Subject: Positioner for 10,000 lb work

We sell welding equipment to shops that build frames, drums and machine bases. Their welders still turn heavy work by crane and weld much of it overhead. We need a floor-mounted, tilting rotary welding positioner that brings each seam flat. We expect to sell 30 a year and want a works cost of USD 32,000 or less.

It must carry 10,000 lb with the centre of gravity up to 12 in off the table face and up to 12 in off the spindle. It tilts under power from flat to 45 degrees past upright within 70 s. It turns endlessly both ways, adjustable from 0.03 to at least 0.9 rpm. If power fails, the work must stay where it is.

The table must be at least 1,200 mm across. Existing fixtures need a central recess 79.5 mm across and 12 mm deep. They take 3/4 in bolts, 150 to 550 mm from the centre, on four lines at right angles.

Working height changes only between jobs, and every bay has a crane. At its lowest, the flat table may stand 1,250 mm high. It must rise at least 650 mm, in steps of 175 mm or less.

Customers' floors have six 3/4 in anchors in two rows 1,209.7 mm apart, at 0, 757.2 and 1,366.8 mm along each row. With the table flat, and without hand control and leads, the machine may take up 2,200 x 1,700 mm. It may weigh 2,500 kg.

The supply is 460 V, three-phase, 60 Hz, with 7.5 kW available. Electrics follow NFPA 79. Up to 2,000 A of welding current must return through one clamping point. Expect dust, spatter and rough handling.

The maker is a heavy plate and machining shop. It cuts gears, but can't grind gear teeth or threads.

The designer's answer:

**What 10,000 lb does to the machine**

The work weighs 44.5 kN. I put the table face 210 mm above the tilt axis, so the centre of gravity lies 515 mm from that axis.

- Tilt, table upright: 44.5 x 0.515 = 22.9 kN m.
- Tilt, both offsets acting forward: the arm is √(515² + 305²) = 599 mm, which gives 26.6 kN m at about 59 degrees.
- Rotation, spindle level: 44.5 x 0.305 = 13.6 kN m.
- Tilt with the table's own 4.9 kN, 142 mm above the axis: this adds 0.7 kN m, so √((22.9 + 0.7)² + 13.6²) = 27.2 kN m in all. The cradle's weight hangs below the axis and is left out.

**Layout**

| Choice | Taken | Rejected, and why |
|---|---|---|
| Height | Four posts, crane and pegs | Powered screws: four synchronised lifts for a move made between jobs |
| Tilt | Gear sector on each side | One sector: 72 kN on one mesh, and a twisted cradle |
| Rotation motor | In the chassis, driving through a trunnion | In the cradle: motor and brake cables would flex at every tilt |
| Table | Three welded plates | Solid 50.8 mm plate: 546 kg, with T-slots to mill |

The tilt axis is 915 mm above the floor, so the flat table stands at 1,125 mm. The table's corner swings on a 693 mm radius and stays 222 mm above the floor, over legs 152 mm high. The chassis front slopes at 45 degrees, parallel to the table at full tilt. The tightest place there is the front bearing cap of the trunnion gearbox, which clears the table's back by about 3.5 mm as drawn. Weld distortion and the loaded table's sag could use that up; both have to be worked out, and the cap and the case's corner trimmed if they do, as the gearbox has to stay on the tilt axis.

**Posts that are also the load path**

The posts stand 609.6 mm apart, in line with the middle and rear anchors. With the table upright and the work offset sideways, one front post takes 44.5 x (515 + 1,221.6)/609.6 x 0.793 = 100 kN. When the chassis is raised, a 37.3 mm C45 peg carries this at 46 MPa in double shear. The sleeve's two 4.76 mm walls see 100,500/(2 x 4.76 x 37.3) = 283 MPa in bearing, before the machine's own weight. Sleeves and posts are therefore S355; the pressure with that weight added has to be worked out before release.

A peg that works out can drop the chassis, so a steel strap is screwed over each peg's head. All eight ports have the tapped holes, and each strap goes with its peg. The model stands at its lowest, with the pegs in the upper ports, but shows the straps over the lower ones, which carry the chassis when it is raised. In use the straps belong over the pegs, at every height.

The rear post on that side pulls upward with 65 kN. The anchor beside it can see all of that. Its nut bends the leg's floor with about 1.1 kN m. Over 100 mm of leg, less the hole, that would be 1,300 MPa in the 7.9 mm wall, so a 19 mm S355 plate is welded in under the nut and brings it to 230 MPa.

**Tilt: two pinions that must share**

A 4 hp brake gear motor of 10:1 drives a single-start worm and a 52-tooth bronze wheel. Two 17-tooth pinions then drive sectors of 152 teeth to the circle, module 5. Output is 16.3 N m x 10 x 52 x 8.94 x 0.44 = 33.3 kN m, with the efficiency estimated; 3 hp would give 25, less than the 27.2 needed. At 175 rpm from the gear unit, 135 degrees take 60 s.

At 27.2 kN m each mesh carries 27.2/0.38/2 = 36 kN. Pinion bending is 36,000/(50.8 x 5 x 0.30) = 472 MPa, so pinions and rims are hardened 42CrMo4. Root fatigue and flank pressure of these unground teeth aren't shown yet and must be calculated. The sum holds only if both sides share. The wheel's hollow shaft therefore drives the cross shaft near its middle, so both halves wind up nearly alike. The bearing blocks are set for line and centre distance before they are dowelled, and the sectors' dowel holes are reamed with both pinions bearing.

Two limit switches end the travel. A lug meets a stop block 0.8 degrees later.

**Rotation: keeping torque out of a small worm box**

The final pair is a 126-tooth bevel ring and a 14-tooth pinion. The pinion needs 13,600/9 = 1,511 N m. A worm wheel small enough for the trunnion, 144 mm in pitch diameter, would then carry 21 kN. A bought 5:1 planetary reducer in the cradle cuts that to 4.2 kN, before losses. That suits a milled bronze wheel and a polished worm, which need neither a special hob nor a thread grinder.

The input shaft runs through the hollow pinion to the reducer. Tilting turns the reducer's housing about this shaft, so the table creeps 135/45 = 3 degrees over a full tilt.

A 5 hp DC motor with a 2.15:1 belt gives 1,750/(2.15 x 18 x 5 x 9) = 1.0 rpm. From rest, at an estimated efficiency of 0.45, it can give 20.3 x 1,741 x 0.45 = 15.9 kN m. The two-start worm doesn't lock. A 38 N m spring-set brake sits on the side shaft, beyond the belt, and needs 13,600/810 = 16.8 N m.

**Spindle and table**

The solid 42CrMo4 spindle has 101.6 mm seats in two preloaded taper roller bearings. At the upper bearing's outer face, with both offsets acting forward, the work bends it with 44.5 x √(0.407² + 0.305²) = 22.6 kN m, or 220 MPa. A 12 mm fillet leads into the flange.

The table's top plate has 20.6 mm slots and the core below has 38 mm ways. Together they form T-slots without any milling. Face, recess and spindle seat are machined after welding.

**Materials and processes at 30 a year**

| Family | Material | Process and what it asks |
|---|---|---|
| Legs, posts, sleeves | S355 tube | Sawn and drilled; stock sections |
| Chassis plates | S235, bulkhead S355 | Laser-cut and welded; trunnion seats bored afterwards |
| Cradle | S355 | Cut plate and turned hubs, bored in line |
| Sector rims, ring gear | 42CrMo4 | Flame-cut; teeth cut, then induction-hardened |
| Worms, bevel pinion | 16MnCr5 | Turned, teeth cut, case-hardened |
| Worm wheels, bushes | Bronze | Turned; wheel gaps milled on a dividing head |
| Two worm cases | Cast iron | Sand-cast with draft; faces and seats machined |
| Belt and shaft guards, peg straps, cabinet | DC01 sheet | Laser-cut and bent |

Motors, planetary reducer, rolling bearings, brake and most electrics are bought.

**Current and cables**

Both motors, both brakes and the limit switches stay on the chassis. Only two 240 mm² weld-return cables cross the tilt joint, at 2,000/480 = 4.2 A/mm². Before them, the current passes through the spindle bearings. A steel clamp block on the side plate takes the return lead.

The cabinet sits in the rear wall behind a gasketed door. The disconnect's handle locks that door while it is switched on.

**Assembly and service**

1. Lower the welded chassis over the posts and peg it.
2. Fit the cross shaft and tilt gearbox; set and dowel the bearing blocks.
3. Lower the cradle into mesh and push in the trunnions.
4. Fit the bench-built trunnion gearbox, side shaft, brake, motor and belt.
5. Lower the table into its bearings and set the nut.
6. Wire the machine, then fit guards, peg straps and deck.

The deck unscrews for access to the drives. Grease nipples feed the trunnions and spindle; both worm cases have oil plugs.

**Check against the brief**

What is still missed or has to be worked out below isn't in the model that follows yet; all of it holds up its release.

| Target | Verdict |
|---|---|
| 10,000 lb at both 12 in offsets | Tilt: the motor's 33.3 kN m continuous covers the 27.2 needed, to be tested; gears and stop aren't yet shown to bear its peak. Rotation: missed at its peak, which overloads the reducer; it needs 13.6 against 14.1 continuous, a thin margin to be tested. The bevel teeth carry 13.6/0.348 = 39 kN, and their strength is still to be worked out |
| Tilt 135 degrees within 70 s | Met by ratio: 60 s; to be tested loaded |
| 0.03 to 0.9 rpm | Endless both ways: met, as the drive reverses and no stop or cable limits the table. Top speed met, 1.0 rpm; 0.03 rpm means 52 rpm at the motor, to be tested |
| Hold on power failure | Rotation met, 16.8 of 38 N m. The tilted work and table ask at most 5.9 N m of the motor's brake; its rating is to be confirmed |
| Table and fixtures | Met: 1,321 mm; recess 79.5 x 12.7 mm; bolts from 144 to 601 mm |
| Height | Met: 1,125 mm, plus 762 mm in 152.4 mm steps |
| Anchor pattern | Met; pull-out to be tested |
| 2,200 x 1,700 mm | Met: 1,990 x 1,538 mm |
| 2,500 kg | Estimated 2,150 kg; to be weighed |
| 460 V, 7.5 kW | Met: both motors together would take 6.71/0.8 = 8.39 kW at an assumed 0.8 efficiency, so an interlock on the relay board lets only one run at a time, at 3.73/0.8 = 4.66 kW before brakes and controls; to be tested. The table can't turn while it tilts |
| NFPA 79 | The standard asks for a red emergency stop at a control station, which a plain stop button would miss. The pendant has a latching red mushroom head on its yellow housing, and it cuts both drives. The rest is to be tested |
| 2,000 A return | Not yet shown: a brush contact past the spindle bearings has to be designed, then tested |
| Dust, spatter and rough handling | To be tested, with knocks to pendant, guards and transformer |
| USD 32,000 | Not costed: parts and hours have yet to be priced; pegs, stock tube, T-slots cut before welding and milled worm wheels serve it |

Weak spots:

- Welding current through the spindle bearings depends on preload and conductive grease. Arcing can pit their races, so a brush contact for 2,000 A has to be designed between table and cradle.
- A rear anchor at 65 kN sees about 300 MPa. It needs a high-strength bolt and a sound foundation, but the customers' anchors are already in place: the buyer must be asked for their grade and pull-out load, and the answer isn't in yet; the plate in the leg only spreads the pull.
- At the top setting the sleeves cover only 108 mm of each post. Rocking and pressure there have to be worked out under full load.
- At its 20 kN m peak, rotation puts 2.2 kN m through a reducer rated at 2.0. It also holds the braked work, so one rated above 2.2 must replace it, if need be with more room in the cradle. Its size and that room have to be worked out.
- Sectors and ring gear run open and need regular cleaning and grease. Fixed guards must close off every mesh that a hand can reach. This is missed so far: their shape has to be worked out around the swinging cradle.
- If the table jams or meets its stop, the tilt motor can push with more than its working peak of 46.7 kN m, which is 1.4 times its rated torque. That peak alone is 46.7/0.38/2 = 61 kN on each mesh, and about 800 MPa in the pinions. Switched straight to the line, the motor can reach about twice its rated torque before it stalls: 2 x 33.3 = 66.6 kN m, or 88 kN on each mesh and about 1,150 MPa. Pinions, worm wheel and stop have to be checked at the stall torque of the motor bought.

design.py (build123d, millimetres) builds the pieces and their assembly, and ends with product, the parts list, where each made piece names the folder of its shop programs. Its other words: bodies: what moves as one, the first standing still; joins: how the copies of a body hold; joints: a tree, each at 0 in the pose drawn; after: joints that move first; holds_by: the pair that keeps a setting, or hand, or load; stops: copies that meet at the end of a range; couples: gears, screws, belts and cables; followers: pushed along until they touch; cables: drawn only; order: each copy with the way it comes from, and how far; show: about six seconds of the product at work; stands: false if it is held, hung or bolted down; mounted: what a wall, door or bench holds; comes_out: pulls right out; slack: loose by nature, but captive; in_place: wound, tied or threaded where it sits; carries: the load of its use; yearly: how many are made in a year; spec: the ratings, loads, sizes and flows of such a product; drives: what moves each axis; tools: tool points with their payload; unit: two parts of one bought reducer or screw. Part 1 of 4:

FILE: design.py
"""Gear-driven welding positioner for 10,000 lb: powered tilt and rotation, height set on four posts."""
import math

from build123d import *


# ---------------------------------------------------------------- main sizes
AXIS_Z = 915  # tilt axis over the floor, lowest setting
FACE_H = 210  # table face over the tilt axis
TILT_RANGE, RATED_CG = 135, 305  # the rated load's centre lies 12 in over the face, or 12 in off the spindle
LIFT_STEP, LIFT_STEPS = 152.4, 5
PLATE, THIN, MEDIUM, THICK, HEAVY, SLAB = 12.7, 6.35, 9.53, 19.05, 25.4, 50.8  # stock plate
SHEET_T, STRIP_T = 2.28, 3.04  # stock sheet
EDGE = 0.8  # lead-in chamfer
EDGE_BREAK = 0.4  # cut edges that a hand meets are broken so much, by chamfer mill or grinder; small pieces are tumbled
WELD_PLAY = 0.1  # on the diameter of a hole that a boss is welded into
PLAY, RACE_FIT, CUP_FIT, SPIGOT_PLAY = 0.06, 0.02, 0.04, 0.1  # on the diameter: running fits, bearing cones and cups, caps
SLIP_FIT = 0.02  # the seat of an outer ring that must slide is so much over size
DOWEL_FIT = 0.03  # the hole that holds a dowel is reamed so much under size
BUSH_PRESS, BUSH_CLOSES = 0.001, 0.7  # a bush's interference over its diameter, and the share of it by which its bore closes in the seat
GASKET_T, GASKET_GAP = 0.5, 0.4  # fibre-reinforced jointing, as cut and as squeezed
SHIM_T = 0.76  # laminated steel, peeled by 0.05 at assembly
NIPPLE, NIPPLE_DEEP, GREASE_WAY, GREASE_HOLE, GREASE_GROOVE = (10, 1), 9, 9, 5, (5, 1)  # thread of the nipples; width and depth of a groove
THREAD = {3: (0.5, 2.5), 4: (0.7, 3.3), 5: (0.8, 4.2), 6: (1.0, 5.0), 8: (1.25, 6.8), 10: (1.5, 8.5), 12: (1.75, 10.2), 16: (2.0, 14.0)}  # pitch, core
CLEAR = {3: 3.4, 5: 5.5, 6: 6.6, 8: 9.0, 10: 11.0, 12: 13.5, 16: 17.5}
PRESSURE = math.radians(20)


def polar(radius, angle, centre=(0, 0)):
    return centre[0] + radius * math.cos(math.radians(angle)), centre[1] + radius * math.sin(math.radians(angle))


def ring_of(radius, count, start=0):
    return [polar(radius, start + 360 * k / count) for k in range(count)]


def corners(x, y, centre=(0, 0)):
    return [(centre[0] + i * x, centre[1] + j * y) for i in (-1, 1) for j in (-1, 1)]


# ---------------------------------------------------------------- base
LEG_W, LEG_H, LEG_WALL, LEG_R = 101.6, 152.4, 7.938, 12.7
LEG_L, LEG_Y, TOE_X, TOE_CUT = 1524, 615, -196, 70
ANCHOR_D, ANCHOR_Y, ACCESS_D = 20.64, 604.85, 50  # 13/16 in holes for 3/4 in anchors, rows 47-5/8 in apart
POST_X = (612, 1221.6)
ANCHOR_X = (TOE_X + 50.8, *POST_X)
CROSS_L = 2 * LEG_Y - LEG_W
POST_W, POST_WALL, POST_R, POST_L = 88.9, 9.525, 12.7, 880
PEG_HOLE, PEG_PORT, PEG_D = 38.1, 42, 37.3
FRONT_HEAD, REAR_HEAD = (47, 12), (40, 4)  # the rear pegs lie sunk in their ports, clear of the side plate
PEG_PAST, PEG_NOSE, PULLER = 10, (28, 16), (12, 18)  # full shank beyond the sleeve; tip and length of the nose that draws the holes into line; thread in the head
PEG_Z = [218 + LIFT_STEP * k for k in range(LIFT_STEPS + 1)]
KEEPER_W, KEEPER_IN, KEEPER_SCREW, KEEPER_END = 30, 25, 41, 51  # strap over a peg's head: width; from its middle to the bend, the screw and the end
ANCHOR_PLATE = (100, 74)  # spreads a rear anchor's pull inside the leg

# ---------------------------------------------------------------- chassis
SIDE_Y, CHEEK_Y, STRIP_Y = 584, 524, 612  # outside of the side plate, inside of the cheek, edge of the top strip
INSIDE_Y = SIDE_Y - PLATE
DECK_Z, NOSE_X, REAR_X, LIP_Z = 1057, -100, 1285, 1008
TOP_Z, FRONT_X, BOTTOM_Z = DECK_Z - THIN, NOSE_X + THIN, LEG_H + MEDIUM
SLOPE = 712  # x + z along the 45 degree front
NOSE_RUN, NOSE_ANGLE, BEND_R = 90, 25, 10
NOSE_Z = TOP_Z - NOSE_RUN * math.tan(math.radians(NOSE_ANGLE))
FRONT_L = (SLOPE - BOTTOM_Z - FRONT_X) * math.sqrt(2)
THROAT, THROAT_NOTCH, DRAIN_SLOT = 395, (150, 430, 45), (500, 185, 80, 22)  # openings of the front plate, down its slope
SLEEVE_W, SLEEVE_WALL, SLEEVE_R = 101.6, 4.763, 9.5
POST_Y, SLEEVE_X = INSIDE_Y - SLEEVE_W / 2, POST_X[0] - SLEEVE_W / 2
FLOOR_X = 535
BAR_HOLE = (382, 970, 50)  # for a lifting bar
SPARE_HOLES = [(283, 559, 8), (643, 573, 8), (570, 921, 10), (683, 921, 10), (1140, 928, 8), (1253, 928, 8), (577, 272, 8), (688, 272, 8)]
SEAM_X, SEAM_TOP, SEAM = 724, 790, (0.4, 0.3)
LUG_X, LUG_Y, LUG_Z, LUG_D, LUG_HOLE, LUG_FOOT = (241, 945), 636, 999, 100, 45, 70
DECK_X, DECK_Y, DECK_SCREWS, DECK_SCREW_Z = 400, CHEEK_Y - 1, (-420, -140, 140, 420), 1022
GRIP_Y, GRIP_L, GRIP_H, GRIP_W, GRIP_Z = 265, 100, 44, 30, 1027
TAB_Z, TAB_H, TAB_W = 800, 107, 24
REAR_TOP = TOP_Z - BEND_R - 1
EARTH_AT, EARTH_L, EARTH_W, EARTH_H, EARTH_SLOT, EARTH_FLOOR, EARTH_BOLTS = (515, 352), 101.6, 57.15, 44.45, 25, 14, (-21, 21)
EARTH_BOLT_Z = (EARTH_H + EARTH_FLOOR) / 2
NAME_T, NAME_RIM = 1.21, 6
DATA_PLATE, CHART_PLATE = ((495, 965), (152, 74)), ((1110, 866), (142, 110))  # centre, size

# ---------------------------------------------------------------- tilt gearing
TILT_M, SECTOR_TEETH, PINION_TEETH, BACKLASH = 5, 152, 17, 0.3
SECTOR_R, SECTOR_Y, RIM_R, WEB_T = TILT_M * (SECTOR_TEETH + 2) / 2, 445, 355, 38.1
RECESS = (SLAB - WEB_T) / 2
MESH_ANGLE = -17.5 * 360 / SECTOR_TEETH
SHAFT_X, SHAFT_Z = polar(TILT_M * (SECTOR_TEETH + PINION_TEETH) / 2, MESH_ANGLE, (0, AXIS_Z))
# Rolling bearings: bore, outside, overall width[, cone width, cup width]
BEARING_2212, BEARING_30208, BEARING_32205 = (60, 110, 34), (40, 80, 19.75, 18, 16), (25, 52, 19.25, 18, 16)
BEARING_687 = (101.6, 168.275, 41.275, 41.275, 30.162)
# The worm wheel's hollow shaft drives the coupling at the middle of the cross shaft, so that both halves wind up alike and the pinions share the load
SHAFT_D, SHAFT_GAP, PINION_Y, BEARING_Y = 60, 22, (442, 499), 504
PINION_SHAFT = [(SHAFT_D - 0.04, PINION_Y[0]), (TILT_M * (PINION_TEETH + 2), PINION_Y[1]), (70, BEARING_Y), (SHAFT_D + RACE_FIT, BEARING_Y + BEARING_2212[2] + 2)]
# The blocks hold self-aligning bearings, and float on their screws until line and backlash are set; then they are dowelled.
BLOCK_W, BLOCK_R, BLOCK_FLANGE, BLOCK_T, BLOCK_BOSS, BLOCK_BOLTS, BLOCK_ACCESS, BLOCK_FLOAT = 176, 18, 22, 38.1, 130, 70, 22, 2.5
BLOCK_Y, BLOCK_BORE, BLOCK_DOWELS = CHEEK_Y - BLOCK_FLANGE, BEARING_2212[1] + SLIP_FIT, [(-72, -38), (72, -38)]
COUPLING_D, COUPLING_ENDS, COUPLING_KEY_Y, TANG_W, TANG_L, TANG_PLAY = 95, (-120, 165), 70, 40, 30, 0.06
# Keys to DIN 6885: width, height, length, depth in the shaft
COUPLING_KEY, WORM_KEY, WHEEL_KEY = (18, 11, 90, 7), (10, 8, 70, 5), (14, 9, 56, 5.5)
SIDE_KEY, PULLEY_KEY, MOTOR_KEY = (8, 7, 25, 4), (8, 7, 50, 4), (6.35, 6.35, 40, 3.6)
# Hard stops on the far side, just past the limit switches: two lugs on the sector meet one block on the cheek
STOP_R, STOP_ANGLE, STOP_BLOCK, STOP_LUG, OVERTRAVEL = (228, 296), 338, 14, 12, 0.8  # radii; the block's place; angles that block and lug span
LUG_ANGLES = [STOP_ANGLE + s * ((STOP_BLOCK + STOP_LUG) / 2 + OVERTRAVEL) - TILT_RANGE * (s < 0) for s in (1, -1)]


class WormSet:
    """A right-handed worm and its throated wheel, which touch along lines. The thread is polished, not ground, and the wheel's gaps are milled, not hobbed"""

    def __init__(self, module, teeth, starts, worm_d, length, face):
        self.module, self.teeth, self.starts, self.worm_d, self.length, self.face = module, teeth, starts, worm_d, length, face
        self.ratio, self.lead = teeth // starts, round(math.pi * module * starts, 3)
        self.wheel_d, self.rim_d, self.throat_r = teeth * module, (teeth + 3) * module, worm_d / 2 - module
        self.centres = (self.wheel_d + worm_d) / 2
        self.tip_d, self.root_d = worm_d + 2 * module, worm_d - 2.5 * module
        self.root_w = round(math.pi * module / 2 + BACKLASH / 2 - 2.5 * module * math.tan(PRESSURE), 1)


SHAFT_SEAL, WORM_SEAL, BOX_SEAL = (85, 100, 9), (35, 52, 7), (24, 35, 7)  # lip seals to DIN 3760

# Tilt worm case, beside the ring gear's sweep; its wheel shaft runs in two bushes and steadies the cross shaft
TILT_SET = WormSet(5, 52, 1, 68, 120, 48)
CASE_Y, CASE_W, CASE_R, CASE_ROOM, CHAMBER_H, CHAMBER_X = 360, 101.6, 158, 140, 110, 208
BULKHEAD_X, BULKHEAD_H = SLEEVE_X - PLATE, 158
BULKHEAD_RIB = (101.6, 2 * (POST_Y - SLEEVE_W / 2))
CASE_REAR, CASE_FLAT, CAST_STOCK, DRAFT = BULKHEAD_X - SHIM_T - SHAFT_X, 164, 3, 1
CASE_SCREWS = [polar(149, a) for a in (90, 135, 180, 225, 270)] + [(x, s * z) for x, z in ((95, 148), (218, 75)) for s in (-1, 1)]
CASE_BOLTS, CASE_DOWELS = corners(32, 125), [(110, s * 127) for s in (-1, 1)]
PIN_D, PIN_L, PIN_IN = 16, 32, 18  # dowels of the blocks, the covers and the ring gear
CASE_BUSH, COVER_BOSS_D, COVER_BOSS_L, FILLER_X = (SHAFT_SEAL[0], 95, 22, 108, 2.7), 130, 29, 30
COVER_BOSS = [(COVER_BOSS_D, COVER_BOSS_L)]
COVER_SEATS = [(CASE_BUSH[1], COVER_BOSS_L - SHAFT_SEAL[2]), (SHAFT_SEAL[1], COVER_BOSS_L)]
CAP_SCREWS, MOTOR_SCREWS = ring_of(52, 4, 45), [polar(84, a) for a in (60, 120, 240, 300)]
WORM_SEAT = 122
CASE_BORE, CAP_SPIGOT = BEARING_30208[1] + SLIP_FIT, CASE_FLAT + SHIM_T - WORM_SEAT - BEARING_30208[2]  # the cap shims set 0.05 of end play
WORM_CAP = [(124, 12), (CASE_BORE - SPIGOT_PLAY, 12 + CAP_SPIGOT)]
ADAPTER = [(190, 20), (CASE_BORE - SPIGOT_PLAY, 20 + CAP_SPIGOT)]
ADAPTER_BORE = [(WORM_SEAL[1], WORM_SEAL[2]), (44, 20 + CAP_SPIGOT)]
CAP_Z = CASE_FLAT + SHIM_T
GEAR_UNIT_Z = CAP_Z + ADAPTER[0][1]
TILT_WORM_START, TILT_WORM_END, WORM_KEY_Z, RETAINER_T = -WORM_SEAT - 19, 300, 255, 8
TILT_WORM = [(40 + RACE_FIT, -WORM_SEAT), (48, -TILT_SET.length / 2), (TILT_SET.tip_d, TILT_SET.length / 2), (48, WORM_SEAT), (40 + RACE_FIT, WORM_SEAT + 20), (35 - 0.03, TILT_WORM_END)]
COVER_Y = CASE_W / 2 + GASKET_GAP
TILT_HUB = COVER_Y - CASE_BUSH[4] - 0.25
# The bronze wheel is a ring, bolted to a flange of its steel shaft.
WHEEL_PILOT, WHEEL_FLANGE, WHEEL_SCREWS = 112, (176, 20), ring_of(72, 12, 15)
TILT_WHEEL = [(TILT_SET.rim_d, TILT_SET.face / 2)]
WHEEL_SHAFT_START = COUPLING_ENDS[1] - TANG_L - CASE_Y
WHEEL_SHAFT = [(CASE_BUSH[0] - PLAY, -TILT_HUB), (CASE_BUSH[3], -TILT_SET.face / 2), (WHEEL_PILOT - SPIGOT_PLAY, TILT_SET.face / 2), (WHEEL_FLANGE[0], TILT_SET.face / 2 + WHEEL_FLANGE[1]),
               (CASE_BUSH[3], TILT_HUB), (CASE_BUSH[0] - PLAY, PINION_Y[0] - CASE_Y)]
GEAR_UNIT_RATIO = 10

# ---------------------------------------------------------------- trunnions and cradle
TRUNNION_D, BOSS_D, TRUNNION_SCREWS, TRUNNION_BORE = 100, 150, ring_of(63, 4, 45), 70
END_Y = SECTOR_Y + RECESS - HEAVY  # inside of the cradle's end plates
TRUNNION_L = SIDE_Y + MEDIUM - END_Y
TRUNNION = [(BOSS_D, MEDIUM), (TRUNNION_D - PLAY, TRUNNION_L)]
BOSS = [(BOSS_D, SIDE_Y - CHEEK_Y)]
HUB_D, HUB_BORE, HUB_END, HUB_GREASE_Y = 140, 110, 518, 474
HUB = [(HUB_D, HUB_END - END_Y)]
# Bronze bushes: bore, outside, length, flange diameter, flange thickness
TRUNNION_BUSH, NOSE_BUSH = (TRUNNION_D, HUB_BORE, 90, 135, 3), (55, 65, 34, 72, 3)
SHAFT_BUSH, INPUT_BUSH = (60, TRUNNION_BORE, 45, 78, 5), (50, TRUNNION_BORE, 100, 78, 5)
THRUST_T = 2.66  # each thrust washer is chosen to suit the gap that the two weldments leave
BOX_X, BOX_TOP, BOX_BOTTOM, EAR_Y, EAR_TOP = 150, 20, -163, 372, 50
LID_X, BOX_FLOOR = BOX_X - PLATE, BOX_BOTTOM + THICK
END_R, END_DROP, END_TOP, END_BOSS = 202, 40, 53, 92
SECTOR_SCREWS = [(-177, -85), (-80, -198), (0, -215), (80, -198), (177, -85)]  # their heads stand 18 or more from the box, clear of its welds
SECTOR_DOWELS, DOWEL_D, DOWEL_L = [polar(174, a) for a in (188, 352)], 25, 60  # reamed with both pinions bearing
RIB_Y, RIB_T, WINDOW_X, WINDOW_R, GUSSET_TOP, NIPPLE_PORT = 194, 38.1, 55, 25, -30, 26
TUBE_D, TUBE_BORE, TUBE_ENDS = 203.2, 152.4, (-204, 112)
GUARD_D, GUARD_H, GUARD_GAP = 780, 32, 20
CAM_R, CAM_LOBE, CAM_Y, CAM_ANGLE, CAM_RAMP = 86, 93, 505, 270, 17
# Each switch trips on the cam's ramp, just as its end of the range is reached; the cam's set screw trims the flat position.
SWITCH_T, SWITCH_REACH, SWITCH_TRIP, SWITCH_TRAVEL, SWITCH_LEAD = 20, 90, 1.6, 3.5, 5.2
SWITCH_ANGLES = (CAM_ANGLE - SWITCH_LEAD, CAM_ANGLE + TILT_RANGE + SWITCH_LEAD)
CLIP_X, CLIP_Z, CLIP_TAB, CLIP_OUT = (200, 420), (745, 885), 12, 5  # of the switches' cables
SWITCH_SCREWS = [(34, s * 12.5) for s in (-1, 1)]
STRAP_CRADLE, STRAP_BULKHEAD, STRAP_PALM, STRAP_END = [(x, -385) for x in (-30, 30)], [(-385, z) for z in (60, 120)], 6, (80, 0, 17)  # lugs of the weld-return cables, which loop away from the sector

# ---------------------------------------------------------------- table and rotation gearing
TABLE_D, CORE_D, PILOT_D = 1320.8, 1290, 79.5  # 52 in table, 3.130 in pilot recess
BACK_Z = FACE_H - 2 * PLATE - HEAVY
SLOT_W, SLOT_R, NUT_WAY, NUT_HOLE, NUT_HOLE_R = 20.6, (130, 615), 38, 50, 560  # T-slots for 3/4 in bolts
CORE_HUB, CORE_RIM, SPOKE_W, STRUT_W = 165, 605, 92, 26
PLUG_WELDS = ring_of(140, 8, 22.5) + [p for r in (260, 400, 540) for p in ring_of(r, 4, 45)] + [polar(s * 32.5, a + 90, polar(r, a)) for r in (260, 430) for a in range(0, 360, 90) for s in (-1, 1)]
PLUG_WELD_D, SEAT_DEEP = 18, 1.5  # through the back; the spindle's seat is sunk into it after welding
SEAT_Z, CELL_VENTS, CELL_VENT_D = BACK_Z + SEAT_DEEP, ring_of(470, 8, 22.5), 8  # each shut cell of the core breathes through the back
DRUM_D, RING_BACK, FLANGE_T, FLANGE_PROUD = 640, 82, 22, 4
BEVEL_M, RING_TEETH, BEVEL_TEETH, BEVEL_SHIFT, BEVEL_FACE = 6, 126, 14, 0.25, 60
HEEL = BEVEL_M * RING_TEETH / 2
TOE, RING_BORE, RUN_OUT, RUN_OUT_Z = HEEL - BEVEL_FACE, 510, 18, 45
RING_TIP = (BEVEL_TEETH - 2 * (1 - BEVEL_SHIFT)) / RING_TEETH  # rise of the ring's tip cone
BEVEL_TIP = 2 * (BEVEL_TEETH + 2 * (1 + BEVEL_SHIFT)) / RING_TEETH  # the pinion's tip diameter over its distance from the apex
RING_BOLT_R, RING_BOLTS, RING_COUNTERBORE, RING_CLAMPS = 278, 12, (20, 13), ring_of(278, 6, 15)
RING_DOWELS = ring_of(RING_BOLT_R, 3, 45)
SPINDLE_D, CONE_Z = 101.6, (-200, 108)  # 4 in bearing seats; outer faces of the two cones
SPINDLE_FLANGE, SPINDLE_PILOT, SPINDLE_SCREWS, SPINDLE_FILLET = (226, 30), 100, ring_of(92, 12, 15), 12
FLANGE_Z, SPINDLE_GREASE_Z = SEAT_Z - SPINDLE_FLANGE[1], -143
NUT_THREAD, NUT_D, NUT_H, SHIELD_D, SHIELD_T = (100, 2), 132, 44, 167.4, 1.52
SPINDLE_START = CONE_Z[0] - SHIELD_T - NUT_H - 1
SPINDLE = [(NUT_THREAD[0], CONE_Z[0] + 2), (96, CONE_Z[0] + 7), (SPINDLE_D - 0.02, CONE_Z[0] + 50), (SPINDLE_D - 0.02, CONE_Z[0] + 54, 100.2), (100.2, CONE_Z[1] - 45), (SPINDLE_D + RACE_FIT, FLANGE_Z),
           (SPINDLE_FLANGE[0], SEAT_Z), (SPINDLE_PILOT - 0.05, BACK_Z + 10)]
# The setting ring bridges the spindle's fillet and shuts the tube over the upper bearing; it is faced to set the bevel gears' backlash
SETTING_RING = [(SHIELD_D, TUBE_ENDS[1] + 1), (156, FLANGE_Z)]
SETTING_BORE = [(SPINDLE_D + 0.1, FLANGE_Z - SPINDLE_FILLET), (SPINDLE_D + 0.1, FLANGE_Z, SPINDLE_D + 2 * SPINDLE_FILLET + 1)]
CUP_SEAT = BEARING_687[1] - 2 * CUP_FIT
TUBE_SEATS = [(CUP_SEAT, CONE_Z[0] + BEARING_687[2]), (TUBE_BORE, CONE_Z[1] - BEARING_687[2]), (CUP_SEAT, TUBE_ENDS[1])]
NUT = [(NUT_D, NUT_H - 4), (120, NUT_H)]

# A planetary reducer in the cradle takes the main torque off the worm box. The input shaft reaches its sun through the hollow bevel pinion, which its carrier drives
PLANET_RATIO, PLANET_D, PLANET_L, PLANET_SPIGOT, PLANET_SCREWS, PLANET_COUNTERBORE = 5, 200, 64, 4, ring_of(86, 8, 22.5), (18, 11)
PLANET_Y = RIB_Y - PLANET_L
SUN_SPLINE, CARRIER_SPLINE = (1.25, 22, 133, 159), (1.5, 34, 161, 186)  # module, teeth, ends; of 20 degrees and full depth, not DIN 5480
QUILL_D, BEVEL_BORE, BEVEL_END, INPUT_END, WHEEL_KEY_Y = 30, 31, 466, 662, 631
NOSE_Y, INPUT_Y = RIB_Y + RIB_T + NOSE_BUSH[4], SIDE_Y + MEDIUM + INPUT_BUSH[4]  # outer faces of the bushes' flanges


def spline_steps(spline, beyond):
    """A splined shaft end with the neck that its hob runs out in, up to the diameter beyond."""
    module, teeth, _, end = spline
    tip, neck = module * (teeth + 2), module * (teeth - 3)
    return [(tip, end - 5), (tip, end, neck), (neck, end + 12), (neck, end + 16, beyond)]


BEVEL_SHAFT = [*spline_steps(CARRIER_SPLINE, NOSE_BUSH[0] - PLAY), (NOSE_BUSH[0] - PLAY, NOSE_Y + 1), (58, TOE), (BEVEL_TIP * TOE, HEEL, BEVEL_TIP * HEEL),
               (69, END_Y - SHAFT_BUSH[4] - 0.2), (SHAFT_BUSH[0] - PLAY, BEVEL_END)]
INPUT_SHAFT = [*spline_steps(SUN_SPLINE, QUILL_D), (QUILL_D, BEVEL_END + 4), (QUILL_D, BEVEL_END + 22, 48), (62, INPUT_Y - INPUT_BUSH[2] - 0.2), (INPUT_BUSH[0] - PLAY, INPUT_END)]

# Trunnion worm box, about the tilt axis
TURN_SET = WormSet(4, 36, 2, 43, 76, 32)
WORM_OUT = 42.9  # centre height of the UCP206 pillow block
WORM_Y, WORM_Z = -SIDE_Y - WORM_OUT, AXIS_Z - TURN_SET.centres
GEARBOX_X, GEARBOX_Z, GEARBOX_R, GEARBOX_W = 89, (-137, 90), 15, 2 * (WORM_OUT - GASKET_GAP)
GEARBOX_ROOM, GEARBOX_CHAMBER = 80.5, (50, -125)
GEARBOX_BOLTS = [(s * 73, z) for s in (-1, 1) for z in (-60, 68)]
GEARBOX_SCREWS, GEARBOX_PLUGS = [(-58, -127), (58, -127)], [(0, -52), (0, -116)]  # oil level and drain
GEARBOX_DOWELS, BOX_PIN_D, BOX_PIN_L, BOX_PIN_IN = [(-62, -120), (62, -120)], 10, 22, 10  # they take the worm's thrust
BOX_CAP_D, BOX_CAP_T, BOX_CAP_SCREWS, BOX_CUP_X = 76, 5, [polar(31.5, a) for a in (45, 90, 135, 225, 270, 315)], 80
BOX_BORE = BEARING_32205[1] + SLIP_FIT
BOX_CAP_X = GEARBOX_X + SHIM_T  # the rear cap's shim sets 0.05 of end play
BOX_CAP = [(BOX_CAP_D - 0.4, BOX_CAP_T), (BOX_BORE - SPIGOT_PLAY, BOX_CAP_X - BOX_CUP_X)]
SEAL_CAP_BORE = [(BOX_SEAL[1], BOX_SEAL[2]), (28, BOX_CAP_X - BOX_CUP_X)]
BOX_SEAT, STUB_D, STUB_END = BOX_CUP_X - BEARING_32205[2], 24, 128
TURN_WORM_START = -BOX_CUP_X + 1
TURN_WORM = [(25 + RACE_FIT, -BOX_SEAT), (32, -TURN_SET.length / 2), (TURN_SET.tip_d, TURN_SET.length / 2), (32, BOX_SEAT), (25 + RACE_FIT, BOX_CUP_X - 1), (STUB_D - 0.03, STUB_END)]
TURN_HUB = (INPUT_Y + 0.2 + WORM_Y, INPUT_END - 0.1 + WORM_Y)
TURN_WHEEL = [(80, -TURN_SET.face / 2), (TURN_SET.rim_d, TURN_SET.face / 2), (80, TURN_HUB[1])]
END_WASHER = [(63, 6.5)]

# Side shaft, belt and guards
PULLEY_X, PULLEY_W, PULLEY_L, BIG_D, SMALL_D, PULLEY_RECESS = 768, 34, 54, 172, 78, (156, 22)
SIDE_D, SIDE_TAIL, SIDE_ENDS, MUFF_D, MUFF_L = 31.75, 25, (STUB_END + 2, PULLEY_X + PULLEY_L + 0.5), 38, 64
MUFF_X = STUB_END + 1 - MUFF_L / 2
SIDE_SHAFT = [(STUB_D - 0.03, MUFF_X + MUFF_L + 0.5), (SIDE_D, PULLEY_X), (SIDE_TAIL - 0.03, SIDE_ENDS[1])]
MUFF_KEYS, PULLEY_KEY_X = (STUB_END - 15, STUB_END + 17), PULLEY_X + 27.5
PILLOW_X, PILLOW_BOLTS, PILLOW_FOOT = 729, 121, 17
# The brake sits on the side shaft, partly inside the pulley, so that it holds the table with or without the belt
BRAKE_D, BRAKE_L, BRAKE_HUB, BRAKE_SCREWS = 148, 31, (42, 33), ring_of(60, 3, 90)
BRAKE_HUB_X = PULLEY_X + PULLEY_RECESS[1]
BRAKE_X = BRAKE_HUB_X + BRAKE_HUB[1] + 1  # its mounting face
BRACKET_H, BRACKET_OUT, BRACKET_END, BRACKET_HOLE, BRACKET_BOLTS = 140, 116, 895, 38, [(878, WORM_Z + s * 45) for s in (-1, 1)]
RIBS, RIB_PITCH, RIB_DEPTH, RIB_ROOT, BELT_T = 8, 3.56, 3.3, 0.6, 2.5  # grooves to ISO 9982, section PK
RIB_Z = [PULLEY_W / 2 + RIB_PITCH * (k - (RIBS - 1) / 2) for k in range(RIBS)]
BIG_PULLEY, SMALL_PULLEY = [(BIG_D, PULLEY_W)], [(SMALL_D, PULLEY_W), (56, PULLEY_L)]
MOTOR_SHAFT_D, PULLEY_SCREW = 28.575, 44
BIG_BORE, SMALL_BORE = [(SIDE_TAIL, PULLEY_RECESS[1]), (PULLEY_RECESS[0], PULLEY_W)], MOTOR_SHAFT_D + 0.03
WINDOW = ((764, 724), (858, 917))
MOTOR_Y, MOTOR_X, MOTOR_H = -230, PULLEY_X + 65, 114.3  # NEMA 184: shoulder of the shaft, centre height
MOTOR_FEET = [(MOTOR_X + 69.85 + x, MOTOR_Y + y) for x in (0, 139.7) for y in (-95.25, 95.25)]
VENT_D, VENT_W, VENT_SLOT, VENT_PITCH, VENT_SCREWS = 236, 260, 8, 14, corners(112, 112)  # the motor breathes, and its cowl comes off, through the rear wall
SHELF_X, SHELF_W, SHELF_H, SHELF_Z, SHELF_SLOT = 985, 260, 55, WORM_Z - MOTOR_H, 40
RUN_X, RUN_H, RUN_OUTSIDE, RUN_RETURN, RUN_TABS, RUN_TAB, RUN_PLUG = (94, 702), 46, 74, 20, (165, 635), (26, 28), 400
HOOD_X, HOOD_Z, HOOD_OUT, HOOD_TAB, HOOD_SLOT = (760, 862), (700, 922), 138, (20, 26), 40
SHEET_R = 2.5
INNER_X, INNER_Y, INNER_TOP, STAY_Y, STAY_FOOT = (PULLEY_X - 12, MOTOR_X), (2 - INSIDE_Y, -170), 935, (-548, -400), 57  # guard over the belt in the chassis
STAY_SCREWS = [(880, y) for y in (-500, -425)]
HOOD_TABS = [(HOOD_X[0] + HOOD_TAB[0] / 2, 1), (HOOD_X[1] - HOOD_TAB[0] / 2, 1), (HOOD_X[1] - HOOD_TAB[0] / 2, -1)]
TAB_HOLE = 17  # from the guard's wall to the screw
RUN_SCREWS = [(x, WORM_Z + RUN_H / 2 + TAB_HOLE) for x in RUN_TABS]
HOOD_SCREWS = [(x, HOOD_Z[s > 0] + s * TAB_HOLE) for x, s in HOOD_TABS]

# ---------------------------------------------------------------- electrics
TRANSFORMER_X, TRANSFORMER_Z, TRANSFORMER_OUT, TRANSFORMER_SPLIT = (919, 1245), (370, 752), 262, 527
TRANSFORMER_PLATE = ((988, 402), (1168, 502))
TRANSFORMER_BOLTS, LEAD_HOLE = [(x, z) for x in (888, 1265) for z in (580, 690)], (1050, 440, 50)
PENDANT_AT, PENDANT_LEAN, PENDANT_SWING, PENDANT_L, PENDANT_W, PENDANT_BACK, PENDANT_FRONT = (1136, 914), 36, 5, 448, 74, 50, 40
BUTTONS = [85 + 55.5 * k for k in range(7)]
# Control cabinet in the rear wall
CABINET_W, CABINET_H, CABINET_D, CABINET_Z = 660, 400, 170, 450
CABINET_X = REAR_X - CABINET_D
DOOR_SCREWS = [(y, s * (CABINET_H / 2 + 20)) for y in (-300, 0, 300) for s in (-1, 1)]
UNITS = {"SCR drive": ((-215, 45), (180, 230, 120)), "Power supply": ((90, 100), (55, 110, 105)), "Main contactor": ((165, 100), (55, 100, 95)),
         "Reversing starter": ((255, 100), (95, 130, 100)), "Disconnect": ((250, -100), (75, 100, 130)), "Fuse holder": ((150, -100), (80, 90, 75)),
         "Terminal strip": ((-90, -140), (300, 46, 45)), "Phase relay": ((75, -45), (23, 70, 60))}  # centre, size
UNIT_EAR, CLINCH_HOLE = 9, 6.4
HANDLE_SHAFT, HANDLE_HOLE, HANDLE_SCREWS = 6, 22, [(-24, 0), (24, 0)]  # the disconnect's handle locks the door while it is on
DOOR_SIZE, FOAM_T, FOAM_GAP = (CABINET_W + 50, CABINET_H + 70, 10), 3, 2  # the door's gasket, as cut and as squeezed
DOOR_OUT = CABINET_D + FOAM_GAP + STRIP_T
EARTH_STUD, DOOR_STUD = (-285, -150), (-230, -110)
BOARD_AT, BOARD_SIZE, BOARD_T, BOARD_HOLES, STANDOFF_L = (-30, 90), (130, 90), 1.6, corners(60, 40), 10
BUSHING_D, BUSHING_Z = 22, 85
BUSHINGS = [(-1, z) for z in (-170, -135, -100, 20, 120, 70)] + [(1, z) for z in (-175, 100)]  # side wall, height
INLET_AT, INLET_D, INLET_SCREWS, GLAND_AT = (-415, 380), 56, corners(30, 30), (-415, 230)


# ---------------------------------------------------------------- sketches and features that several pieces use
def at(origin, z_dir=(0, 0, 1), x_dir=None):
    return Plane(origin, x_dir=x_dir or ((0, 1, 0) if abs(z_dir[0]) == 1 else (1, 0, 0)), z_dir=z_dir).location


def step_line(steps, start=0, side=1, edge=EDGE):
    """(radius, z) along steps of (diameter, z of its end[, diameter there]) with the sharp corners chamfered; side is -1 in a bore."""
    line, ends = [], [(s[0], s[-1] if len(s) > 2 else s[0]) for s in steps]
    for k, (step, (d0, d1)) in enumerate(zip(steps, ends)):
        rise0 = side * (d0 - ends[k - 1][1]) / 2 if k else edge
        rise1 = side * (d1 - ends[k + 1][0]) / 2 if k + 1 < len(steps) else edge
        c0, c1 = (min(edge, rise) if d0 == d1 else 0 for rise in (rise0, rise1))
        line += [(d0 / 2 - side * c0, start), (d0 / 2, start + c0)] if c0 > 0 else [(d0 / 2, start)]
        line += [(d1 / 2, step[1] - c1), (d1 / 2 - side * c1, step[1])] if c1 > 0 else [(d1 / 2, step[1])]
        start = step[1]
    return [p for p, q in zip(line, [None] + line) if not q or math.dist(p, q) > 1e-6]


def turned(outside, bore=None, start=0):
    """The half section of a turned piece, to be revolved about z."""
    inner = step_line(bore, start, -1) if bore else [(0, start), (0, outside[-1][1])]
    with BuildSketch(Plane.XZ) as section:
        Polygon(*step_line(outside, start), *reversed(inner), align=None)
    return section.sketch


def bush_steps(size):
    bore, outside, length, flange, flange_t = size
    tight = round(BUSH_PRESS * outside, 2)
    return [(flange, flange_t), (outside + tight, length)], [(round(bore + BUSH_CLOSES * tight, 2), length)]


def box_section(width, height, wall, radius, plane=Plane.XY):
    with BuildSketch(plane) as section:
        RectangleRounded(width, height, radius)
        RectangleRounded(width - 2 * wall, height - 2 * wall, radius - wall, mode=Mode.SUBTRACT)
    return section.sketch


def folded(points, thickness, radius, plane):
    """The section of a bent strip. points: its inner face, which lies to the right of the metal where it turns clockwise."""
    ways = [(Vector(b) - Vector(a)).normalized() for a, b in zip(points, points[1:])]
    lefts = [Vector(-w.Y, w.X) for w in ways]
    outer = [Vector(p) + (a + b) * (thickness / (1 + a.dot(b))) for p, a, b in zip(points, lefts[:1] + lefts, lefts + lefts[-1:])]
    with BuildSketch(plane) as section:
        Polygon(*points, *[(p.X, p.Y) for p in reversed(outer)], align=None)
        for k in range(1, len(points) - 1):
            clockwise = ways[k - 1].cross(ways[k]).Z < 0
            for corner, tight in ((points[k], clockwise), (outer[k], not clockwise)):
                fillet(section.vertices().sort_by_distance(corner)[0], radius if tight else radius + thickness)
    return section.sketch


def block(low, high, mode=Mode.ADD):
    with Locations(low):
        Box(*(b - a for a, b in zip(low, high)), align=Align.MIN, mode=mode)


def barrel(diameter, length, place, mode=Mode.ADD):
    with Locations(place):
        Cylinder(diameter / 2, length, align=(Align.CENTER, Align.CENTER, Align.MIN), mode=mode)


def circles(places, diameter=None):
    """Openings in a sketch, at (x, y) or (x, y, diameter)."""
    for x, y, *own in places:
        with Locations((x, y)):
            Circle((diameter or own[0]) / 2, mode=Mode.SUBTRACT)


def blind_thread(size, deep):
    pitch, core = THREAD[size]
    Hole(size / 2, deep)
    Hole(core / 2, deep + 2 * pitch)


def dowel_seat(diameter, deep):
    """A blind reamed hole, which ends in the drill's point."""
    drill = round(diameter) - (0.5 if diameter > 13 else 0.2)
    section = [(0, 0), (diameter / 2, 0), (diameter / 2, -deep), (drill / 2, -deep), (0, -deep - 0.3 * drill)]
    return Solid.revolve(Face(Wire.make_polygon([(r, 0, z) for r, z in section])), 360, Axis.Z)


def grease_way(depth):
    Hole(NIPPLE[0] / 2, NIPPLE_DEEP)
    Hole(GREASE_WAY / 2, depth)


def grease_groove(bush):
    """Along the bore of a bush, on +x."""
    block((0, -GREASE_GROOVE[0] / 2, 0), (bush[0] / 2 + GREASE_GROOVE[1], GREASE_GROOVE[0] / 2, bush[2]), Mode.SUBTRACT)


def key_place(key, shaft_d, middle, angle=0):
    return at((*polar(shaft_d / 2 - key[3], angle), middle), (*polar(1, angle), 0), (0, 0, 1))


def key_outline(key, plane=Plane.XY):
    with BuildSketch(plane) as outline:
        SlotOverall(key[2], key[0])
    return outline.sketch


def keyseat(key, shaft_d, middle, angles=(0,)):
    for angle in angles:
        extrude(key_outline(key, Plane(key_place(key, shaft_d, middle, angle))), 2 * key[3], mode=Mode.SUBTRACT)


def keyway_top(key, bore):
    return round(bore / 2 + key[1] - key[3] + 0.3, 2)


def keyway(key, bore, z0, z1, angles=(0,)):
    for angle in angles:
        with Locations(Rot(0, 0, angle)):
            block((0, -key[0] / 2, z0), (keyway_top(key, bore), key[0] / 2, z1), Mode.SUBTRACT)


def involute(radius, base):
    angle = math.acos(min(base / radius, 1))
    return math.tan(angle) - angle


def gear_outline(module, teeth, socket=False):
    """Involute teeth of 20 degrees, one centred on +x; or the splined socket that takes them."""
    pitch, play = module * teeth / 2, 0 if socket else BACKLASH / 4
    base = pitch * math.cos(PRESSURE)
    tip, root = pitch + (1.25 if socket else 1) * module, pitch - (1 if socket else 1.25) * module
    low = max(base, root)
    radii = [low + (tip - low) * (k / 4) ** 1.5 for k in range(5)] if base > root else [low, (low + tip) / 2, tip]
    half = [math.degrees(math.pi / 2 / teeth - play / pitch + involute(pitch, base) - involute(r, base)) for r in radii]
    blend = 0.5 * module if base > root + module / 2 else 0  # the root radius that the hob leaves under few teeth
    foot = half[0] + math.degrees(blend / (root + blend))
    with BuildSketch() as outline:
        with BuildLine() as line:
            edges = []
            for k in range(teeth):
                a = 360 * k / teeth
                for s in (-1, 1):
                    flank = [polar(r, a + s * h) for r, h in zip(radii, half)]
                    neck = polar(root + blend, a + s * half[0])
                    edges += [Edge.make_three_point_arc(*flank[i:i + 3]) for i in range(0, len(flank) - 1, 2)]
                    edges += [Edge.make_line(neck, flank[0])] if base > root else []
                    edges += [Edge.make_tangent_arc(neck, polar(-1, a + s * half[0]), polar(root, a + s * foot))] if blend else []
                edges.append(Edge.make_three_point_arc(polar(tip, a - half[-1]), polar(tip, a), polar(tip, a + half[-1])))
                edges.append(Edge.make_three_point_arc(polar(root, a + foot), polar(root, a + 180 / teeth), polar(root, a + 360 / teeth - foot)))
            add(edges)
        make_face(line.edges())
    return outline.sketch


def tooth_gaps(module, teeth, z0, z1):
    """What the hob takes out of a blank."""
    with BuildSketch() as gaps:
        Circle(module * (teeth / 2 + 2))
        add(gear_outline(module, teeth), mode=Mode.SUBTRACT)
    return Solid.extrude(Pos(0, 0, z0) * gaps.face(), (0, 0, z1 - z0))


def worm_groove(worm):
    """Cuts the thread; its groove crosses +x at z = 0."""
    r0, r1 = worm.root_d / 2, worm.tip_d / 2 + 0.5
    w0, w1 = worm.root_w / 2, worm.root_w / 2 + (r1 - r0) * math.tan(PRESSURE)
    section = Face(Wire.make_polygon([(r0, 0, -w0), (r1, 0, -w1), (r1, 0, w1), (r0, 0, w0)]))
    turn = Solid.sweep(section, Wire([Edge.make_helix(worm.lead, worm.lead, worm.worm_d / 2)]), is_frenet=True)
    turns = math.ceil((worm.length / 2 + w1) / worm.lead)
    for start in range(worm.starts):
        for k in range(-turns, turns):
            add(Pos(0, 0, k * worm.lead) * Rot(0, 0, 360 * start / worm.starts) * turn, mode=Mode.SUBTRACT, clean=False)


def wheel_flank(worm, z, side):
    """Points on a flank of the wheel at z, from the root to past the rim. In each such plane the worm is a rack, and rolls on the wheel's pitch circle."""
    advance, pitch = worm.lead / 2 / math.pi, worm.worm_d / 2

    def touch(reach):
        """The wheel's point that the thread touches, so far from the worm's axis toward the wheel."""
        radius, wrap = math.hypot(reach, z), math.atan2(z, reach)
        along = advance * wrap + side * (math.pi * worm.module / 4 + BACKLASH / 4 - (radius - pitch) * math.tan(PRESSURE))
        contact = (reach - pitch) / (advance * math.sin(wrap) / radius + side * math.tan(PRESSURE) * math.cos(wrap))
        return Vector(worm.centres - reach, contact).rotate(Axis.Z, math.degrees(2 * (along - contact) / worm.wheel_d))
    reach = math.sqrt((worm.tip_d / 2 + 0.15 * worm.module) ** 2 - z ** 2)
    low, points = touch(reach).length, []
    for k in range(5):
        while touch(reach).length < low + (worm.rim_d / 2 + 0.6 - low) * k / 4:
            reach -= 0.01
        points.append(touch(reach) + Vector(0, 0, z))
    return points


def wheel_gap(worm):
    """One tooth gap of a worm wheel, on +x."""
    sections = []
    for k in range(-3, 4):
        left, right = (wheel_flank(worm, k / 3 * (worm.face / 2 + 0.6), side) for side in (-1, 1))
        middle, half = (left[0] + right[0]) / 2, (right[0] - left[0]) / 2
        root = Edge.make_three_point_arc(left[0], middle + Vector(-half.Y, half.X) * 0.55, right[0])
        points = left[::-1] + [root @ t for t in (0.25, 0.5, 0.75)] + right
        sections.append(Wire([Edge.make_spline(points), Edge.make_line(points[-1], points[0])]))
    return Solid.make_loft(sections)


def wheel_teeth(worm):
    """Hollows the rim to the worm and cuts the gaps; a tooth stands on +x."""
    Torus(worm.centres, worm.throat_r, mode=Mode.SUBTRACT)
    gap = wheel_gap(worm)
    with PolarLocations(0, worm.teeth, 180 / worm.teeth):
        add(gap, mode=Mode.SUBTRACT, clean=False)


def ring_flank(distance):
    """Half a tooth gap of the ring gear, so far from the apex: (across, height), from past the tip to the root."""
    m, level, slope = 2 * distance / RING_TEETH, distance * BEVEL_TEETH / RING_TEETH, math.tan(PRESSURE)
    tip, low = (((math.pi / 4 + (BEVEL_SHIFT - depth) * slope + 0.035) * m, level + depth * m) for depth in (BEVEL_SHIFT - 1.1, 1 + BEVEL_SHIFT))
    root = (0, low[1] + low[0] * (1 - math.sin(PRESSURE)) / math.cos(PRESSURE))
    return Wire([Edge.make_line(tip, low), Edge.make_tangent_arc(low, (-slope, 1), root)])


def bevel_flank(distance):
    """Half a tooth gap of the bevel pinion, so far from the apex: (across, radius), from past the tip to the root."""
    m = 2 * distance / RING_TEETH
    pitch = m * BEVEL_TEETH / 2
    base, tip = pitch * math.cos(PRESSURE), pitch + m * (1.1 + BEVEL_SHIFT)
    gap = (math.pi / 2 - 2 * BEVEL_SHIFT * math.tan(PRESSURE) + 0.04) / BEVEL_TEETH - involute(pitch, base)
    flank = [polar(r, 90 - math.degrees(gap + involute(r, base))) for r in (base + (tip - base) * (k / 6) ** 2 for k in range(6, -1, -1))]
    low = (flank[-1][0] - 0.015 * m, flank[-1][1] - 0.16 * m)
    arcs = [Edge.make_three_point_arc(*flank[k:k + 3]) for k in (0, 2, 4)]
    return Wire([*arcs, Edge.make_line(flank[-1], low), Edge.make_tangent_arc(low, (-0.015, -0.16), (0, low[1] - 0.91 * low[0]))])


def gap_section(flank, plane):
    tip, root = flank @ 0, flank @ 1
    with BuildSketch(plane) as section:
        with BuildLine():
            add(flank)
            Line(tip, (0, tip.Y + (tip.Y - root.Y) / 4))
            mirror(about=Plane.YZ)
        make_face()
    return section.sketch


def belt_grooves(diameter):
    half = RIB_ROOT / 2 + (RIB_DEPTH + 0.2) * math.tan(PRESSURE)
    r0, r1 = diameter / 2 - RIB_DEPTH, diameter / 2 + 0.2
    with BuildSketch(Plane.XZ) as grooves:
        for z in RIB_Z:
            Polygon((r0, z - RIB_ROOT / 2), (r1, z - half), (r1, z + half), (r0, z + RIB_ROOT / 2), align=None)
    return grooves.sketch


# ---------------------------------------------------------------- base
def make_near_leg():
    with BuildPart() as leg:
        extrude(box_section(LEG_W, LEG_H, LEG_WALL, LEG_R, Plane.YZ.offset(TOE_X)), LEG_L)
        with BuildSketch(Plane.XZ):
            Polygon((TOE_X, LEG_H / 2 - TOE_CUT), (TOE_X + TOE_CUT, LEG_H / 2), (TOE_X, LEG_H / 2), align=None)
        extrude(amount=LEG_W, both=True, mode=Mode.SUBTRACT)
        for x in ANCHOR_X:
            barrel(ANCHOR_D, LEG_H / 2, (x, LEG_Y - ANCHOR_Y, -LEG_H / 2), Mode.SUBTRACT)
        for x in POST_X:
            barrel(ACCESS_D, LEG_H / 2, (x, 0, 0), Mode.SUBTRACT)
    return leg.part


def make_far_leg():
    with BuildPart() as leg:
        add(make_near_leg())
        mirror(about=Plane.XZ, mode=Mode.REPLACE)
    return leg.part


def make_anchor_plate():
    with BuildPart() as plate:
        with BuildSketch():
            Rectangle(*ANCHOR_PLATE)
            circles([(0, LEG_Y - ANCHOR_Y)], ANCHOR_D)
        extrude(amount=THICK)
    return plate.part


def make_cross_member():
    with BuildPart() as member:
        extrude(box_section(LEG_W, LEG_H, LEG_WALL, LEG_R, Plane.YZ), CROSS_L / 2, both=True)
    return member.part


def make_post():
    with BuildPart() as post:
        extrude(box_section(POST_W, POST_W, POST_WALL, POST_R, Plane.XY.offset(LEG_H)), POST_L)
        with BuildSketch(Plane.XZ), Locations([(0, z) for z in PEG_Z]):
            Circle(PEG_HOLE / 2)
        extrude(amount=POST_W, both=True, mode=Mode.SUBTRACT)
    return post.part


def peg_steps(head, plate):
    shank = head[1] + plate + SLEEVE_W + PEG_PAST
    return [head, (PEG_D, shank), (PEG_D, shank + PEG_NOSE[1], PEG_NOSE[0])]


FRONT_PEG, REAR_PEG = peg_steps(FRONT_HEAD, PLATE), peg_steps(REAR_HEAD, 0)


def make_front_peg():
    with BuildPart() as peg:
        revolve(turned(FRONT_PEG), Axis.Z)
        with Locations(at((0, 0, 0), (0, 0, -1))):
            blind_thread(*PULLER)
    return peg.part


def make_rear_peg():
    with BuildPart() as peg:
        revolve(turned(REAR_PEG), Axis.Z)
        with Locations(at((0, 0, 0), (0, 0, -1))):
            blind_thread(*PULLER)
    return peg.part


# ---------------------------------------------------------------- chassis
NOSE = [(FRONT_X, NOSE_Z), (FRONT_X + NOSE_RUN, TOP_Z)]
STRIP_LINE = [(FRONT_X, SLOPE - FRONT_X), *NOSE, (REAR_X, TOP_Z), (REAR_X, LIP_Z)]
DECK_LINE = [(DECK_X, TOP_Z), *STRIP_LINE[3:]]
BLOCK_HOLES = corners(BLOCK_BOLTS, BLOCK_BOLTS, (SHAFT_X, SHAFT_Z))
BLOCK_PIN_HOLES = [(SHAFT_X + x, SHAFT_Z + z) for x, z in BLOCK_DOWELS]
SWITCH_HOLES = [polar(y, a + 90, polar(SWITCH_REACH + x, a, (0, AXIS_Z))) for a in SWITCH_ANGLES for x, y in SWITCH_SCREWS]
CLIP_HOLES = [(x, z + CLIP_TAB) for x in CLIP_X for z in CLIP_Z]
BOX_PIN_HOLES = [(x, AXIS_Z + z) for x, z in GEARBOX_DOWELS]
PILLOW_HOLES = [(PILLOW_X, WORM_Z + s * PILLOW_BOLTS / 2) for s in (-1, 1)]


def plate_holes(plate):
    return corners(*(size / 2 - NAME_RIM for size in plate[1]), plate[0])


NEAR_THREADS = ([(x, AXIS_Z + z, 10) for x, z in GEARBOX_BOLTS] + [(*p, 12) for p in PILLOW_HOLES + TRANSFORMER_BOLTS] + [(*p, 8) for p in BRACKET_BOLTS]
                + [(*p, 6) for p in RUN_SCREWS + HOOD_SCREWS] + [(*p, 3) for p in plate_holes(DATA_PLATE) + plate_holes(CHART_PLATE)])


def side_outline():
    with BuildSketch() as side:
        Polygon(*STRIP_LINE[:4], (REAR_X, BOTTOM_Z), (SLOPE - BOTTOM_Z, BOTTOM_Z), align=None)
        fillet([side.vertices().sort_by_distance(p)[0] for p in STRIP_LINE[1:4]], BEND_R)
        circles([(0, AXIS_Z, BOSS_D + WELD_PLAY), BAR_HOLE, (SHAFT_X, SHAFT_Z, PLATE)])
        circles([(x, z) for x in POST_X for z in (PEG_Z[0], PEG_Z[-1])], PEG_PORT)
        circles([(x, z + s * KEEPER_SCREW) for x in POST_X for z in (PEG_Z[0], PEG_Z[-1]) for s in (-1, 1)], 6)  # each strap goes with its peg
        circles(BLOCK_HOLES, BLOCK_ACCESS)
    return side.sketch


def make_far_side():
    with BuildPart() as side:
        extrude(side_outline(), PLATE, dir=(0, 0, 1))
    return side.part


def make_near_side():
    with BuildPart() as side:
        with BuildSketch():
            add(side_outline())
            circles(SPARE_HOLES + NEAR_THREADS + [LEAD_HOLE])
            circles(BOX_PIN_HOLES, BOX_PIN_D - DOWEL_FIT)
            with Locations(WINDOW[0]):
                RectangleRounded(WINDOW[1][0] - WINDOW[0][0], WINDOW[1][1] - WINDOW[0][1], 8, align=Align.MIN, mode=Mode.SUBTRACT)
        extrude(amount=PLATE)
        block((SEAM_X - SEAM[0] / 2, BOTTOM_Z, PLATE - SEAM[1]), (SEAM_X + SEAM[0] / 2, SEAM_TOP, PLATE), Mode.SUBTRACT)
    return side.part


def make_cheek():
    inner, foot = SLOPE + MEDIUM * math.sqrt(2), BOTTOM_Z + 20
    with BuildPart() as cheek:
        with BuildSketch() as outline:
            Polygon((FRONT_X, inner - FRONT_X), *NOSE, (SLEEVE_X, TOP_Z), (SLEEVE_X, foot), (inner - foot, foot), align=None)
            fillet([outline.vertices().sort_by_distance(p)[0] for p in NOSE], BEND_R)
            circles([(0, AXIS_Z, BOSS_D + WELD_PLAY), BAR_HOLE, (SHAFT_X, SHAFT_Z, BLOCK_BOSS + 2 * BLOCK_FLOAT)])
            circles(BLOCK_HOLES, 12 + BLOCK_FLOAT)
            circles(BLOCK_PIN_HOLES, PIN_D - DOWEL_FIT)
            circles(SWITCH_HOLES + CLIP_HOLES, 5)
        extrude(amount=PLATE)
    return cheek.part

def make_top_strip():
    with BuildPart() as strip:
        extrude(folded(STRIP_LINE, THIN, BEND_R, Plane.XZ), STRIP_Y - CHEEK_Y, dir=(0, 1, 0))
    return strip.part


def make_front_plate():
    y0, y1, deep = THROAT_NOTCH
    with BuildPart() as plate:
        with BuildSketch() as outline:
            Rectangle(FRONT_L, 2 * INSIDE_Y, align=(Align.MIN, Align.CENTER))
            Rectangle(2 * THROAT, 2 * CHEEK_Y, mode=Mode.SUBTRACT)
            with Locations((THROAT, (y0 + y1) / 2)):
                Rectangle(2 * deep, y1 - y0, mode=Mode.SUBTRACT)
            fillet(outline.vertices().filter_by_position(Axis.X, THROAT - 1, THROAT + deep + 1), BEND_R)
            with Locations(DRAIN_SLOT[:2]):
                SlotOverall(*DRAIN_SLOT[2:], rotation=90, mode=Mode.SUBTRACT)
        extrude(amount=MEDIUM)
    return plate.part


def make_floor_plate():
    with BuildPart() as plate:
        with BuildSketch():
            with Locations((FLOOR_X, 0)):
                Rectangle(REAR_X - FLOOR_X, 2 * SIDE_Y, align=(Align.MIN, Align.CENTER))
            with Locations([(x, s * POST_Y) for x in POST_X for s in (-1, 1)]):
                RectangleRounded(SLEEVE_W - 2 * SLEEVE_WALL, SLEEVE_W - 2 * SLEEVE_WALL, SLEEVE_R - SLEEVE_WALL, mode=Mode.SUBTRACT)
        extrude(amount=MEDIUM)
    return plate.part


def make_sleeve():
    with BuildPart() as sleeve:
        extrude(box_section(SLEEVE_W, SLEEVE_W, SLEEVE_WALL, SLEEVE_R, Plane.XY.offset(BOTTOM_Z)), TOP_Z - BOTTOM_Z)
        with BuildSketch(Plane.XZ), Locations((0, PEG_Z[0]), (0, PEG_Z[-1])):
            Circle(PEG_HOLE / 2)
        extrude(amount=SLEEVE_W, both=True, mode=Mode.SUBTRACT)
    return sleeve.part


KEEPER_LINE = [(-KEEPER_END, 0), (-KEEPER_IN, 0), (-KEEPER_IN, FRONT_HEAD[1] + 1), (KEEPER_IN, FRONT_HEAD[1] + 1), (KEEPER_IN, 0), (KEEPER_END, 0)]


def make_front_keeper():
    with BuildPart() as keeper:
        extrude(folded(KEEPER_LINE, STRIP_T, STRIP_T, Plane.XZ), KEEPER_W / 2, both=True)
        with Locations([(s * KEEPER_SCREW, 0, STRIP_T) for s in (-1, 1)]):
            Hole(CLEAR[6] / 2, STRIP_T)
    return keeper.part


def make_rear_keeper():
    with BuildPart() as keeper:
        with BuildSketch():
            Rectangle(2 * KEEPER_END, KEEPER_W)
            circles([(s * KEEPER_SCREW, 0) for s in (-1, 1)], CLEAR[6])
        extrude(amount=STRIP_T)
    return keeper.part


def make_trunnion_boss():
    with BuildPart() as boss:
        revolve(turned(BOSS, [(TRUNNION_D, BOSS[0][1])]), Axis.Z)
        with Locations([(x, y, BOSS[0][1]) for x, y in TRUNNION_SCREWS]):
            blind_thread(8, 19)
    return boss.part


def make_bulkhead():
    with BuildPart() as plate:
        with BuildSketch():
            Rectangle(2 * CHEEK_Y, 2 * BULKHEAD_H)
            circles([(CASE_Y + y, z) for y, z in CASE_BOLTS], CLEAR[16])
            circles(STRAP_BULKHEAD, 12)
        extrude(amount=PLATE)
    return plate.part


def make_bulkhead_rib():
    with BuildPart() as rib:
        with BuildSketch():
            Rectangle(*BULKHEAD_RIB, align=(Align.MIN, Align.CENTER))
        extrude(amount=PLATE)
    return rib.part


def make_foot_shim():
    with BuildPart() as shim:
        with BuildSketch():
            Rectangle(CASE_W, 2 * BULKHEAD_H)
            circles(CASE_BOLTS, CLEAR[16])
        extrude(amount=SHIM_T)
    return shim.part


SHELF_LINE = [(s * (SHELF_W / 2 - THIN), z) for s, z in ((-1, -SHELF_H), (-1, -THIN), (1, -THIN), (1, -SHELF_H))]


def make_motor_shelf():
    with BuildPart() as shelf:
        extrude(folded(SHELF_LINE, THIN, BEND_R, Plane.XZ), INSIDE_Y, both=True)
        with BuildSketch(), Locations([(x - SHELF_X, y) for x, y in MOTOR_FEET]):
            SlotOverall(SHELF_SLOT, CLEAR[10], rotation=90)
        extrude(amount=-THIN, mode=Mode.SUBTRACT)
        with Locations([(x - SHELF_X, y) for x, y in STAY_SCREWS]):
            Hole(3, THIN)
    return shelf.part


REAR_THREADS = ([(y, DECK_SCREW_Z, 8) for y in DECK_SCREWS] + [(y, CABINET_Z + z, 6) for y, z in DOOR_SCREWS]
                + [(INLET_AT[0] + y, INLET_AT[1] + z, 5) for y, z in INLET_SCREWS] + [(MOTOR_Y + y, WORM_Z + z, 6) for y, z in VENT_SCREWS])


def make_rear_plate():
    with BuildPart() as plate:
        with BuildSketch():
            with Locations((0, BOTTOM_Z)):
                Rectangle(2 * INSIDE_Y, REAR_TOP - BOTTOM_Z, align=(Align.CENTER, Align.MIN))
            with Locations((0, CABINET_Z)):
                Rectangle(CABINET_W + WELD_PLAY, CABINET_H + WELD_PLAY, mode=Mode.SUBTRACT)
            circles(REAR_THREADS + [(*INLET_AT, INLET_D + 2), (*GLAND_AT, 25), (MOTOR_Y, WORM_Z, VENT_D)])
        extrude(amount=MEDIUM)
    return plate.part


def make_vent_cover():
    rows = int(VENT_D / 2 / VENT_PITCH) - 1
    with BuildPart() as cover:
        with BuildSketch():
            RectangleRounded(VENT_W, VENT_W, 10)
            circles(VENT_SCREWS, CLEAR[6])
            for k in range(-rows, rows + 1):
                length = round(math.sqrt((VENT_D / 2) ** 2 - (k * VENT_PITCH) ** 2)) - VENT_SLOT
                with Locations([(s * (length + VENT_SLOT) / 2, k * VENT_PITCH) for s in (-1, 1)]):
                    SlotOverall(length, VENT_SLOT, mode=Mode.SUBTRACT)
        extrude(amount=SHEET_T)
    return cover.part


def make_rear_tab():
    with BuildPart() as tab:
        with BuildSketch() as outline:
            Rectangle(TAB_W, TAB_H, align=Align.MIN)
            fillet(outline.vertices().group_by(Axis.X)[-1], 4)
        extrude(amount=THIN)
    return tab.part
